I visited a company that sells building kits online to preschools and parents. They want a toy chair that a child of four or over builds by hand from blocks, pulls apart and builds again. It is the first lesson in structures, and the finished chair then seats a doll. They expect to sell 20,000 kits a year.

**Size**
- Built, it must fit a shelf bay 145 mm wide, 155 mm deep and 170 mm high, with everything that sticks out.
- The seat must be at least 95 x 95 mm clear of the back, and 50 to 70 mm above the table.
- The back must rise at least 70 mm above the seat.
- The kit must weigh no more than 400 g without its box.

**Use**
- A child's hand presses on the seat with 100 N.
- Children pick the chair up by its back, and it must stay in one piece.
- Empty, it must not fall over on a 20 degree slope in any direction.
- Building needs no tools or glue. No joint should need more than 50 N to pull straight apart.
- The main pieces will be used for other models, so they need places to join on at their faces and at every edge.

**Safety and shipping**
- It must pass EN 71-1 and ASTM F963. Younger brothers and sisters will be around, so no loose piece may fit the small-parts cylinder (31.7 mm across, 57 mm at its deepest).
- It is used indoors, wiped clean, and dropped from tables about 1 m high.
- It goes out by parcel. Most returns today are for lost or broken pieces, so they want no more than four kinds of piece to stock as spares.

We would make it ourselves. We are a toy firm with wood routing, moulding, die cutting and a print room, and we have outside suppliers for toolmaking, wire forming, turned parts, foam, textiles and packaging.

## Design

**What the chair has to survive**

The 100 N hand is the large load, and it should pass to the table without using the joints' grip. Lifting by the back is small but awkward, because everything else then hangs from one joint. The hardest demand is the joint itself: it must hold the chair together, yet let go at 50 N, many times over.

**Pegs that cannot get lost**

Loose dowels between drilled blocks would be simple. But a dowel about 10 mm across and 20 mm long drops straight into the small-parts cylinder, and it is the first thing to go missing. So the pegs are part of the blocks. The shortest loose piece is then 110 mm long.

A single round peg lets a block swivel, so every joint in the chair has two or three, 40 mm apart.

**A grid that sets the size**

I take a 20 mm pitch, with pegs about 9.5 mm across that small hands can aim. A block with n holes and 5 mm borders is 20n + 10 mm long. Four holes give 90 mm, too small for the seat. Six give 130 mm, and with 9.5 mm pegs on both sides that is 149 mm, too wide for the shelf. Five give 110 mm, or 129 mm over the pegs.

The plates are also 20 mm thick. Two pegs can then enter one hole from opposite faces and stay 1 mm apart. In a 15 mm plate they would collide.

**Six blocks of three shapes**

Seat and back are the same square plate. Two leg blocks, each 110 x 30 x 20 mm, run across under the front and rear rows. Four separate posts would mean more pieces to lose and fewer pegs in each.

The leg has pegs below as well, for other models, and they would touch the table. A foot strip 10 mm high covers them and leaves 0.5 mm clear. The seat top is then at 10 + 30 + 20 = 60 mm.

The back could stand on the seat's rear row, right above the rear leg. That is steadier, but it leaves only 85 mm of seat depth and makes the chair 179.5 mm high over the top pegs. Both miss the brief. So the back goes behind the seat, with its lowest row of holes on the seat's three rear pegs.

**Leaning backward**

I estimate 130 g a plate, 40 g a leg and 11 g a foot. The back's centre is 65 mm behind the seat's, so the chair's centre of mass is 130 x 65 / 362 = 23 mm back, and 56 mm up. The rear foot bears out to about 49 mm. The chair tips at atan(26 / 56), about 25 degrees. The other directions have more in hand.

**Lattice instead of solid blocks**

Two solid plates in ABS would weigh 2 x 254 g, over the limit before any legs, and would sink as they cooled. About half of each block is therefore open. Large holes stand in 15.2 mm tubes and small holes in 9 mm tubes, tied by diagonal webs 2.6 mm thick. The small holes are needed as coring: without them each crossing of webs would be a solid 9 mm post.

The legs' edges are drafted from the middle, so I take the seat as held along their middle lines, 80 mm apart. With 100 N on it, the worst line runs through the small holes, where the bending moment is 100 x 50 x 30 / 80 = 1,875 N mm. If a single 20 mm column carried it all, its 2.6 mm of wall, 20 mm deep, would see 1,875 / 173 = 11 MPa. ABS yields at about 40 MPa. The load then passes through the legs' edges onto the feet's tubes. With the hand between those lines, the pegs carry none of it.

**The grip**

A slit peg would spring easily but is weak when a child levers it. I use a closed peg and let the tube spring. Each large hole has four flats, 9.40 mm apart, so a peg grips either way round. The peg is 9.47 mm through the block's thickness, which is 0.07 mm of interference. Along the row it is 9.15 mm, so small pitch errors do not jam it.

The peg bears near its root and near its tip, and resists levering like a dowel. The flats have a 3 mm land without draft where the straight part of a seated peg ends. A window through the peg leaves cheeks about 3 mm thick, so that a thick core does not shrink unevenly and spoil the fit.

I estimate just over 14 N a peg, or 43 N for a row of three. Five pegs on an edge would pass 50 N, so no edge carries more than three.

**Material and moulds**

Routed beech moves about 0.3 per cent for each per cent of moisture. A 4 per cent swing changes a 9.4 mm hole by 0.11 mm, more than the whole grip. ABS is tough, and its shrinkage is low and even at about 0.6 per cent. At 40,000 of each shape a year, injection moulding in steel moulds suits all three.

Plates and legs part on their middle plane and open along the holes. The peg windows open the same way, so no slides are needed. Side walls, holes and pockets have half a degree of draft. The plate is gated on the tip of a side peg, where the scar touches nothing, and the leg on a peg that the seat hides. The foot parts on a 0.5 mm step round its rim and is gated at one end. Plates and legs are blue, feet yellow.

The fit needs ±0.015 mm on pegs and flats. Our best ordinary moulding band is ±0.045 mm, which could leave pairs 0.02 mm loose. So pegs and flats get hardened inserts, lapped to size after the first shots.

**Building it**

There are no bought parts and no wiring. The child presses a foot onto each leg, presses both legs into the seat from below, then pushes the back forward onto the seat's rear pegs. A damaged block is replaced by a loose spare.

**Check against the brief**

- Shelf bay: met, 129 x 139.5 x 154.5 mm over the pegs, against 145 x 155 x 170 mm.
- Seat: met, 110 x 110 mm at 60 mm high, against 95 x 95 mm at 50 to 70 mm.
- Back: met, 85 mm above the seat, without its pegs, against 70 mm.
- Mass: met by estimate, 360 g against 400 g.
- 100 N on the seat: met by the sum above for a palm between the legs' middle lines. Nearer the front and rear edges the pegs share the load, which is to be tested, and a fingertip on the last 3 mm at the front, or 5 mm at the rear, can tip the chair. That stays open until the feet reach out under the seat's edges.
- Lifting by the back: to be tested. The rest of the chair puts 0.23 x 9.81 x 0.055 = 0.12 N m on the joint. I estimate that the loosest pairs hold at least 0.17 N m.
- 20 degree slope: met, about 25 degrees.
- 50 N to part a joint: missed at the tight end. The estimate is 43 N in the middle of the band but up to 71 N at its end. Peeling from one end takes about half. Before any mould is ordered, the tubes, the feet's included, must be made springier and the interference larger, so that three pegs part below 50 N at the tight end and still carry the lift at the loose end. The back will then lean more easily. The model still has the present, stiffer tubes and the 0.07 mm interference.
- Joining places: met. Plates and legs have holes in both faces and pegs on every edge.
- Small parts: met for whole blocks, 110 mm long or more against 57 mm. A broken-off peg would fit the cylinder, so abuse tests decide.
- EN 71-1, ASTM F963, the 1 m drop and the parcel trip: to be tested.
- Building by hand: no tools or glue. Whether a child of four can press three pegs home isn't shown, and is to be tried with the springier tubes.
- Rebuilding: not shown. Wear, and creep in a chair left standing, loosen the grip. What remains must be worked out and tested before the fit is settled.
- Wiping clean: outer faces only. The pockets need rinsing, which the buyer has yet to agree to.
- Kinds of piece: met, three against four.

The main weak spot is the fit, three times closer than our usual band. It must be proved on first samples. The back is the other: with the seat held, about 12 N at its top should lean it 1 degree, and about 30 N may start to mark the tubes' mouths. We must ask the buyer how hard children pull there. If harder than 30 N, the back needs a second hold that doesn't rely on the pegs' grip.

design.py (build123d, millimetres) builds the pieces and their assembly, and ends with product, the parts list, where each made piece names the folder of its shop programs. Its other words: bodies: what moves as one, the first standing still; joins: how the copies of a body hold; order: each copy with the way it comes from, and how far; carries: the load of its use; yearly: how many are made in a year; spec: the ratings, loads, sizes and flows of such a product; tolerances: datums, sizes and fits that matter, by piece.

FILE: design.py
"""Block-built toy chair: six ABS blocks of three shapes, pressed together by hand."""
import math

from build123d import *


# The block system's grid
PITCH = 20
HOLES = 5                   # large holes along a block
THICK = PITCH               # two pegs share a hole from opposite faces
BORDER = 5                  # outer small holes to the edge, and the corner radius
LENGTH = HOLES * PITCH + 2 * BORDER
LEG_HEIGHT = PITCH + 2 * BORDER
EDGE_R = 1.5

# Lattice, sizes at the faces
HOLE_D = 9.7
MOUTH_D = 10                # the lead-in at a large hole's mouths
LEAD_ANGLE = 25
LEAD_DEPTH = 0.8            # runs out inside the hole
SMALL_D = 6.4               # small holes, and the scallops in the pockets
SMALL_WAIST = 4             # above the parting: the longer pins keep the block on the ejector side
TUBE_D = 15.2
SMALL_TUBE_D = 9
WEB = 2.6                   # diagonal, from tube to tube
RIM = 3
POCKET_R = 0.6
WALL_DRAFT = 1              # in windows and on the foot's rim
CORE_DRAFT = 0.5            # in holes and pockets, and on the side walls that the next block seats on
TAPER = math.tan(math.radians(CORE_DRAFT))

# The fit. A straight peg is pinched between two flats of its hole, and springs the tube oval.
# It bears at its root and at its tip, on the window sides: that is the way in which a row of pegs is levered,
# so it carries bending like a dowel. Its tip slides on a land without draft, and still grips with the peg 5 mm out.
# A peg holds 14 N in a lattice (6 to 24 N at the ends of the bands) and 12 N in a foot (6 to 19 N).
HOLE_FLATS = 9.4            # across the lands
LAND_LENGTH = 3             # ends where a seated peg's shank ends
GRIP = 0.07                 # interference on the lands
PEG_PLAY = 0.25             # along the row: takes up pitch errors and keeps the parting line clear of the hole
# Block moulders' practice: hardened pins and peg inserts, lapped to size after the first shots.
# That leaves 0.005 for the steel and 0.01 for the scatter of the shrinkage.
FIT_BAND = [-0.015, 0.015]  # on HOLE_FLATS and on PEG_HEIGHT

# Pegs
PEG_HEIGHT = HOLE_FLATS + GRIP
PEG_WIDTH = HOLE_FLATS - PEG_PLAY
PEG_LENGTH = 9.5
PEG_TIP_R = 3
PEG_SHANK = PEG_LENGTH - PEG_TIP_R
PEG_ROOT_R = 0.3            # lies within the hole's lead-in
PEG_SPACING = 2 * PITCH
THREE_PEGS = (-PEG_SPACING, 0, PEG_SPACING)
TWO_PEGS = (-PEG_SPACING / 2, PEG_SPACING / 2)
WINDOW_LENGTH = 3.5         # the window cores the peg out
WINDOW_WIDTH = 3.2
WINDOW_START = 2            # from the peg's root
WINDOW_R = 0.6
GAUGE_AT = (WINDOW_START + WINDOW_LENGTH + PEG_SHANK) / 2  # from the root or the mouth: where pegs and holes are measured

# Foot strip
FOOT_HEIGHT = THICK / 2     # over the tubes, one socket deep: the pegs stay clear of the table
FOOT_RIM_HEIGHT = 8
FOOT_CORNER_R = 7
FOOT_EDGE_R = 0.5
FOOT_SEAM = 7               # height of the line round the rim, a step on which the mould parts
FOOT_STEP = 0.5
FOOT_WALL = 2               # rim and floor
FOOT_TUBE_D = 13
FOOT_RIB = 1.2
FOOT_RIB_HEIGHT = 7
FOOT_ROOT_R = 0.5

# Places in the chair
OUTER_ROW = (HOLES - 1) / 2 * PITCH
LEG_Z = FOOT_HEIGHT + LEG_HEIGHT / 2
SEAT_Z = FOOT_HEIGHT + LEG_HEIGHT + THICK / 2
BACK_Y = LENGTH / 2 + THICK / 2
BACK_Z = SEAT_Z + OUTER_ROW

STANDING = (Align.CENTER, Align.CENTER, Align.MIN)


def pocket_core(at_rim):
    """The room between two small tubes along x and two large ones along y; at the rim, the rim takes the place of the upper one."""
    side = PITCH / math.sqrt(2) - WEB
    with BuildPart() as core:
        with BuildSketch(Plane.XY.offset(THICK / 2)) as mouth:
            Rectangle(side, side, rotation=45)
            with GridLocations(PITCH, 0, 2, 1):
                Circle(SMALL_TUBE_D / 2, mode=Mode.SUBTRACT)
            with Locations((0, -PITCH / 2)):
                Circle(TUBE_D / 2, mode=Mode.SUBTRACT)
            if at_rim:
                with Locations((0, BORDER - RIM)):
                    Rectangle(PITCH, PITCH, align=(Align.CENTER, Align.MIN), mode=Mode.SUBTRACT)
            else:
                with Locations((0, PITCH / 2)):
                    Circle(TUBE_D / 2, mode=Mode.SUBTRACT)
            fillet(mouth.vertices(), POCKET_R)
            Circle(SMALL_D / 2)
        extrude(amount=-THICK / 2)
        draft(core.faces().filter_by(Plane.XY, reverse=True), Plane.XY.offset(THICK / 2), -CORE_DRAFT)
        mirror(about=Plane.XY)
    return core.part


def small_hole_core():
    """A small hole, narrowest where the pins of the two mould halves meet."""
    r, face = SMALL_D / 2, THICK / 2
    with BuildPart() as core:
        with BuildSketch(Plane.XZ):
            Polygon((0, -face), (r, -face), (r - TAPER * (face + SMALL_WAIST), SMALL_WAIST), (r, face), (0, face), align=None)
        revolve(axis=Axis.Z)
    return core.part


def socket_flat():
    """The plastic behind one flat of a large hole, on +x: drafted at the mouth, straight along the land, drafted below it."""
    flat, depth = HOLE_FLATS / 2, THICK / 2
    land_bottom = depth - PEG_SHANK
    land_top = land_bottom + LAND_LENGTH
    with BuildPart() as strip:
        with BuildSketch(Plane.XZ):
            Polygon((flat - TAPER * land_bottom, 0), (HOLE_D, 0), (HOLE_D, depth), (flat + TAPER * (depth - land_top), depth),
                    (flat, land_top), (flat, land_bottom), align=None)
        extrude(amount=flat, both=True)
    return strip.part


def socket_core(both_faces):
    """A gripping hole that narrows from its chamfered mouth down to z = 0; in a lattice its twin comes from the other face."""
    r, depth = HOLE_D / 2, THICK / 2
    flat = socket_flat()
    with BuildPart() as core:
        with BuildSketch(Plane.XZ):
            Polygon((0, 0), (r - TAPER * depth, 0), (r, depth), (0, depth), align=None)
        revolve(axis=Axis.Z)

        # Four flats, so that a peg grips either way round, and the lead-in
        with PolarLocations(0, 4):
            add(flat, mode=Mode.SUBTRACT)
        with Locations((0, 0, depth - LEAD_DEPTH)):
            Cone(MOUTH_D / 2 - LEAD_DEPTH * math.tan(math.radians(LEAD_ANGLE)), MOUTH_D / 2, LEAD_DEPTH, align=STANDING)
        if both_faces:
            mirror(about=Plane.XY)
    return core.part


def half_peg():
    """The upper half of a peg along +y, with its root at the origin; its stub lies in the rim."""
    crest = Plane.XY.offset(PEG_HEIGHT / 2)
    with BuildPart() as body:
        with BuildSketch(Plane.XZ.offset(EDGE_R)):
            SlotOverall(PEG_HEIGHT, PEG_WIDTH, rotation=90)
        extrude(amount=-(EDGE_R + PEG_LENGTH))
        fillet(body.edges().group_by(Axis.Y)[-1], PEG_TIP_R)
        split(bisect_by=Plane.XY)

        # Window
        with BuildPart(mode=Mode.SUBTRACT) as window:
            with BuildSketch():
                with Locations((0, WINDOW_START + WINDOW_LENGTH / 2)):
                    RectangleRounded(WINDOW_WIDTH, WINDOW_LENGTH, WINDOW_R)
            extrude(amount=PEG_HEIGHT)
            draft(window.faces().filter_by(Plane.XY, reverse=True), crest, -WALL_DRAFT)
    return body.part


def edge_row(turn, distance, spacing, count):
    """Places in a row along one side of a block, each with +y outward; turn 0 is the +y side."""
    return [Rot(Z=turn) * Pos((k - (count - 1) / 2) * spacing, distance) for k in range(count)]


def lattice_block(rows, pegs):
    """A block of HOLES x rows large holes about its middle plane; pegs: how many on the +y, -x, -y and +x sides."""
    width = rows * PITCH + 2 * BORDER
    sides = [(0, width / 2, HOLES), (90, LENGTH / 2, rows), (180, width / 2, HOLES), (270, LENGTH / 2, rows)]
    inner_pocket, rim_pocket = pocket_core(at_rim=False), pocket_core(at_rim=True)
    small_hole, large_hole, peg = small_hole_core(), socket_core(both_faces=True), half_peg()
    with BuildPart() as block:
        with BuildSketch():
            RectangleRounded(LENGTH, width, BORDER)
        extrude(amount=THICK / 2)
        draft(block.faces().filter_by(Plane.XY, reverse=True), Plane.XY, CORE_DRAFT)
        fillet(block.edges().group_by(Axis.Z)[-1], EDGE_R)

        # Pegs
        with Locations([place for (turn, half, _), count in zip(sides, pegs) for place in edge_row(turn, half, PEG_SPACING, count)]):
            add(peg)
        fillet([edge for edge in block.edges(Select.NEW) if edge.center().Z > 0], PEG_ROOT_R)
        mirror(about=Plane.XY)

        # Large and small holes
        with GridLocations(PITCH, PITCH, HOLES, rows):
            add(large_hole, mode=Mode.SUBTRACT)
        with GridLocations(PITCH, PITCH, HOLES + 1, rows + 1):
            add(small_hole, mode=Mode.SUBTRACT)

        # Pockets along the rim, between the columns and between the rows
        with Locations([place for turn, half, count in sides for place in edge_row(turn, half - BORDER, PITCH, count)]):
            add(rim_pocket, mode=Mode.SUBTRACT)
        with GridLocations(PITCH, PITCH, HOLES - 1, rows):
            add(inner_pocket, rotation=(0, 0, 90), mode=Mode.SUBTRACT)
        if rows > 1:
            with GridLocations(PITCH, PITCH, HOLES, rows - 1):
                add(inner_pocket, mode=Mode.SUBTRACT)
    return block.part


def make_square_plate():
    """Seat and back: three pegs on two neighbouring sides, two on the others."""
    return lattice_block(HOLES, pegs=(3, 2, 2, 3))


def make_leg_block():
    """One row of the plate's lattice."""
    return lattice_block(1, pegs=(3, 1, 2, 1))  # upper, left and lower pegs


def make_foot_strip():
    """A shallow tray on z = 0; the leg stands on its five tubes."""
    seam = Plane.XY.offset(FOOT_SEAM)
    floor = Plane.XY.offset(FOOT_WALL)
    hole = socket_core(both_faces=False)
    with BuildPart() as foot:
        with BuildSketch():
            RectangleRounded(LENGTH, THICK, FOOT_CORNER_R)
        extrude(amount=FOOT_SEAM)
        draft(foot.faces().filter_by(Plane.XY, reverse=True), seam, -WALL_DRAFT)

        # The rim steps in above the seam
        with BuildSketch(seam):
            RectangleRounded(LENGTH - 2 * FOOT_STEP, THICK - 2 * FOOT_STEP, FOOT_CORNER_R - FOOT_STEP)
        extrude(amount=FOOT_RIM_HEIGHT - FOOT_SEAM, taper=WALL_DRAFT)
        levels = foot.edges().group_by(Axis.Z)
        fillet(levels[0] + levels[-1], FOOT_EDGE_R)
        ledge = foot.faces().filter_by(Plane.XY).sort_by(Axis.Z)[1]
        fillet(ledge.inner_wires()[0].edges(), FOOT_STEP / 2)

        # Hollow
        with BuildSketch(Plane.XY.offset(FOOT_RIM_HEIGHT)):
            RectangleRounded(LENGTH - 2 * FOOT_WALL, THICK - 2 * FOOT_WALL, FOOT_CORNER_R - FOOT_WALL)
        extrude(amount=FOOT_WALL - FOOT_RIM_HEIGHT, taper=WALL_DRAFT, mode=Mode.SUBTRACT)

        # Tubes
        with BuildSketch(floor):
            with GridLocations(PITCH, 0, HOLES, 1):
                Circle(FOOT_TUBE_D / 2)
        extrude(amount=FOOT_HEIGHT - FOOT_WALL, taper=CORE_DRAFT)

        # Ribs that tie the tubes to the rim, and radii at all roots
        with BuildSketch(floor):
            with GridLocations(PITCH, 0, HOLES, 1):
                Rectangle(FOOT_RIB, THICK - FOOT_WALL)
        extrude(amount=FOOT_RIB_HEIGHT - FOOT_WALL, taper=CORE_DRAFT)
        rib_ends = [edge for edge in foot.edges(Select.NEW) if FOOT_WALL + FOOT_ROOT_R < edge.center().Z < FOOT_RIB_HEIGHT - FOOT_ROOT_R]
        fillet([*rib_ends, *foot.faces().filter_by(Plane.XY).group_by(Axis.Z)[1].edges()], FOOT_ROOT_R)

        # Holes
        with GridLocations(PITCH, 0, HOLES, 1):
            add(hole, mode=Mode.SUBTRACT)
    return foot.part


if __name__ == "__main__":
    plate, leg, foot = make_square_plate(), make_leg_block(), make_foot_strip()
    assembly = Compound(children=[
        Location((0, 0, SEAT_Z)) * plate,  # Square plate-1
        Location((0, BACK_Y, BACK_Z), (90, 0, 0)) * plate,  # Square plate-2
        Location((0, -OUTER_ROW, LEG_Z), (90, 0, 0)) * leg,  # Leg block-1
        Location((0, OUTER_ROW, LEG_Z), (90, 0, 0)) * leg,  # Leg block-2
        Location((0, -OUTER_ROW, 0)) * foot,  # Foot strip-1
        Location((0, OUTER_ROW, 0)) * foot,  # Foot strip-2
    ])

product = {
    "name": "Block-built toy chair",
    "yearly": 20000,
    "pieces": {
        "Square plate": {"folder": "square_plate", "material": "ABS", "finish": "#2a46b0 plastic"},
        "Leg block": {"folder": "leg_block", "material": "ABS", "finish": "#2a46b0 plastic"},
        "Foot strip": {"folder": "foot_strip", "material": "ABS", "finish": "#f2bc30 plastic"},
    },
    # The chair has no axis, drive or wiring: friction on the pegs holds it as one body.
    "bodies": {"chair": ["Square plate-1", "Square plate-2", "Leg block-1", "Leg block-2", "Foot strip-1", "Foot strip-2"]},
    # Each join is a row of pegs pressed into holes, and is meant to be pulled apart again.
    "joins": [
        ["Leg block-1", "Foot strip-1", "press"],
        ["Leg block-2", "Foot strip-2", "press"],
        ["Leg block-1", "Square plate-1", "press"],
        ["Leg block-2", "Square plate-1", "press"],
        ["Square plate-1", "Square plate-2", "press"],
    ],
    # One row of pegs at a time, which a child can press home.
    "order": [
        {"group": "front leg", "steps": [{"put": ["Leg block-1"]}, {"put": ["Foot strip-1"], "from": [0, 0, -1], "travel": PITCH}]},
        {"group": "rear leg", "steps": [{"put": ["Leg block-2"]}, {"put": ["Foot strip-2"], "from": [0, 0, -1], "travel": PITCH}]},
        {"put": ["Square plate-1"]},
        {"put": ["@front leg"], "from": [0, 0, -1], "travel": PITCH},
        {"put": ["@rear leg"], "from": [0, 0, -1], "travel": PITCH},
        {"put": ["Square plate-2"], "from": [0, 1, 0], "travel": PITCH},
    ],
    # The band holds on every peg and large hole; only those that the chair uses are listed
    "tolerances": {
        "Square plate": {"features": [
            *[{"at": [x, y, GAUGE_AT - THICK / 2], "size": FIT_BAND} for x in THREE_PEGS for y in (-OUTER_ROW, OUTER_ROW)],
            *[{"at": [x, LENGTH / 2 + GAUGE_AT, PEG_HEIGHT / 2], "size": FIT_BAND} for x in THREE_PEGS]]},
        "Leg block": {"features": [
            *[{"at": [x, LEG_HEIGHT / 2 + GAUGE_AT, PEG_HEIGHT / 2], "size": FIT_BAND} for x in THREE_PEGS],
            *[{"at": [x, -LEG_HEIGHT / 2 - GAUGE_AT, PEG_HEIGHT / 2], "size": FIT_BAND} for x in TWO_PEGS]]},
        "Foot strip": {"features": [{"at": [x, 0, FOOT_HEIGHT - GAUGE_AT], "size": FIT_BAND} for x in TWO_PEGS]},
    },
    "carries": [{"on": ["Square plate-1"], "newtons": 100}],  # a child's hand pressing on the seat
    "spec": {
        "size": [LENGTH + 2 * PEG_LENGTH, LENGTH + THICK + PEG_LENGTH, BACK_Z + LENGTH / 2 + PEG_LENGTH],
        "grams": 360,
        "use": "toy",
    },
}
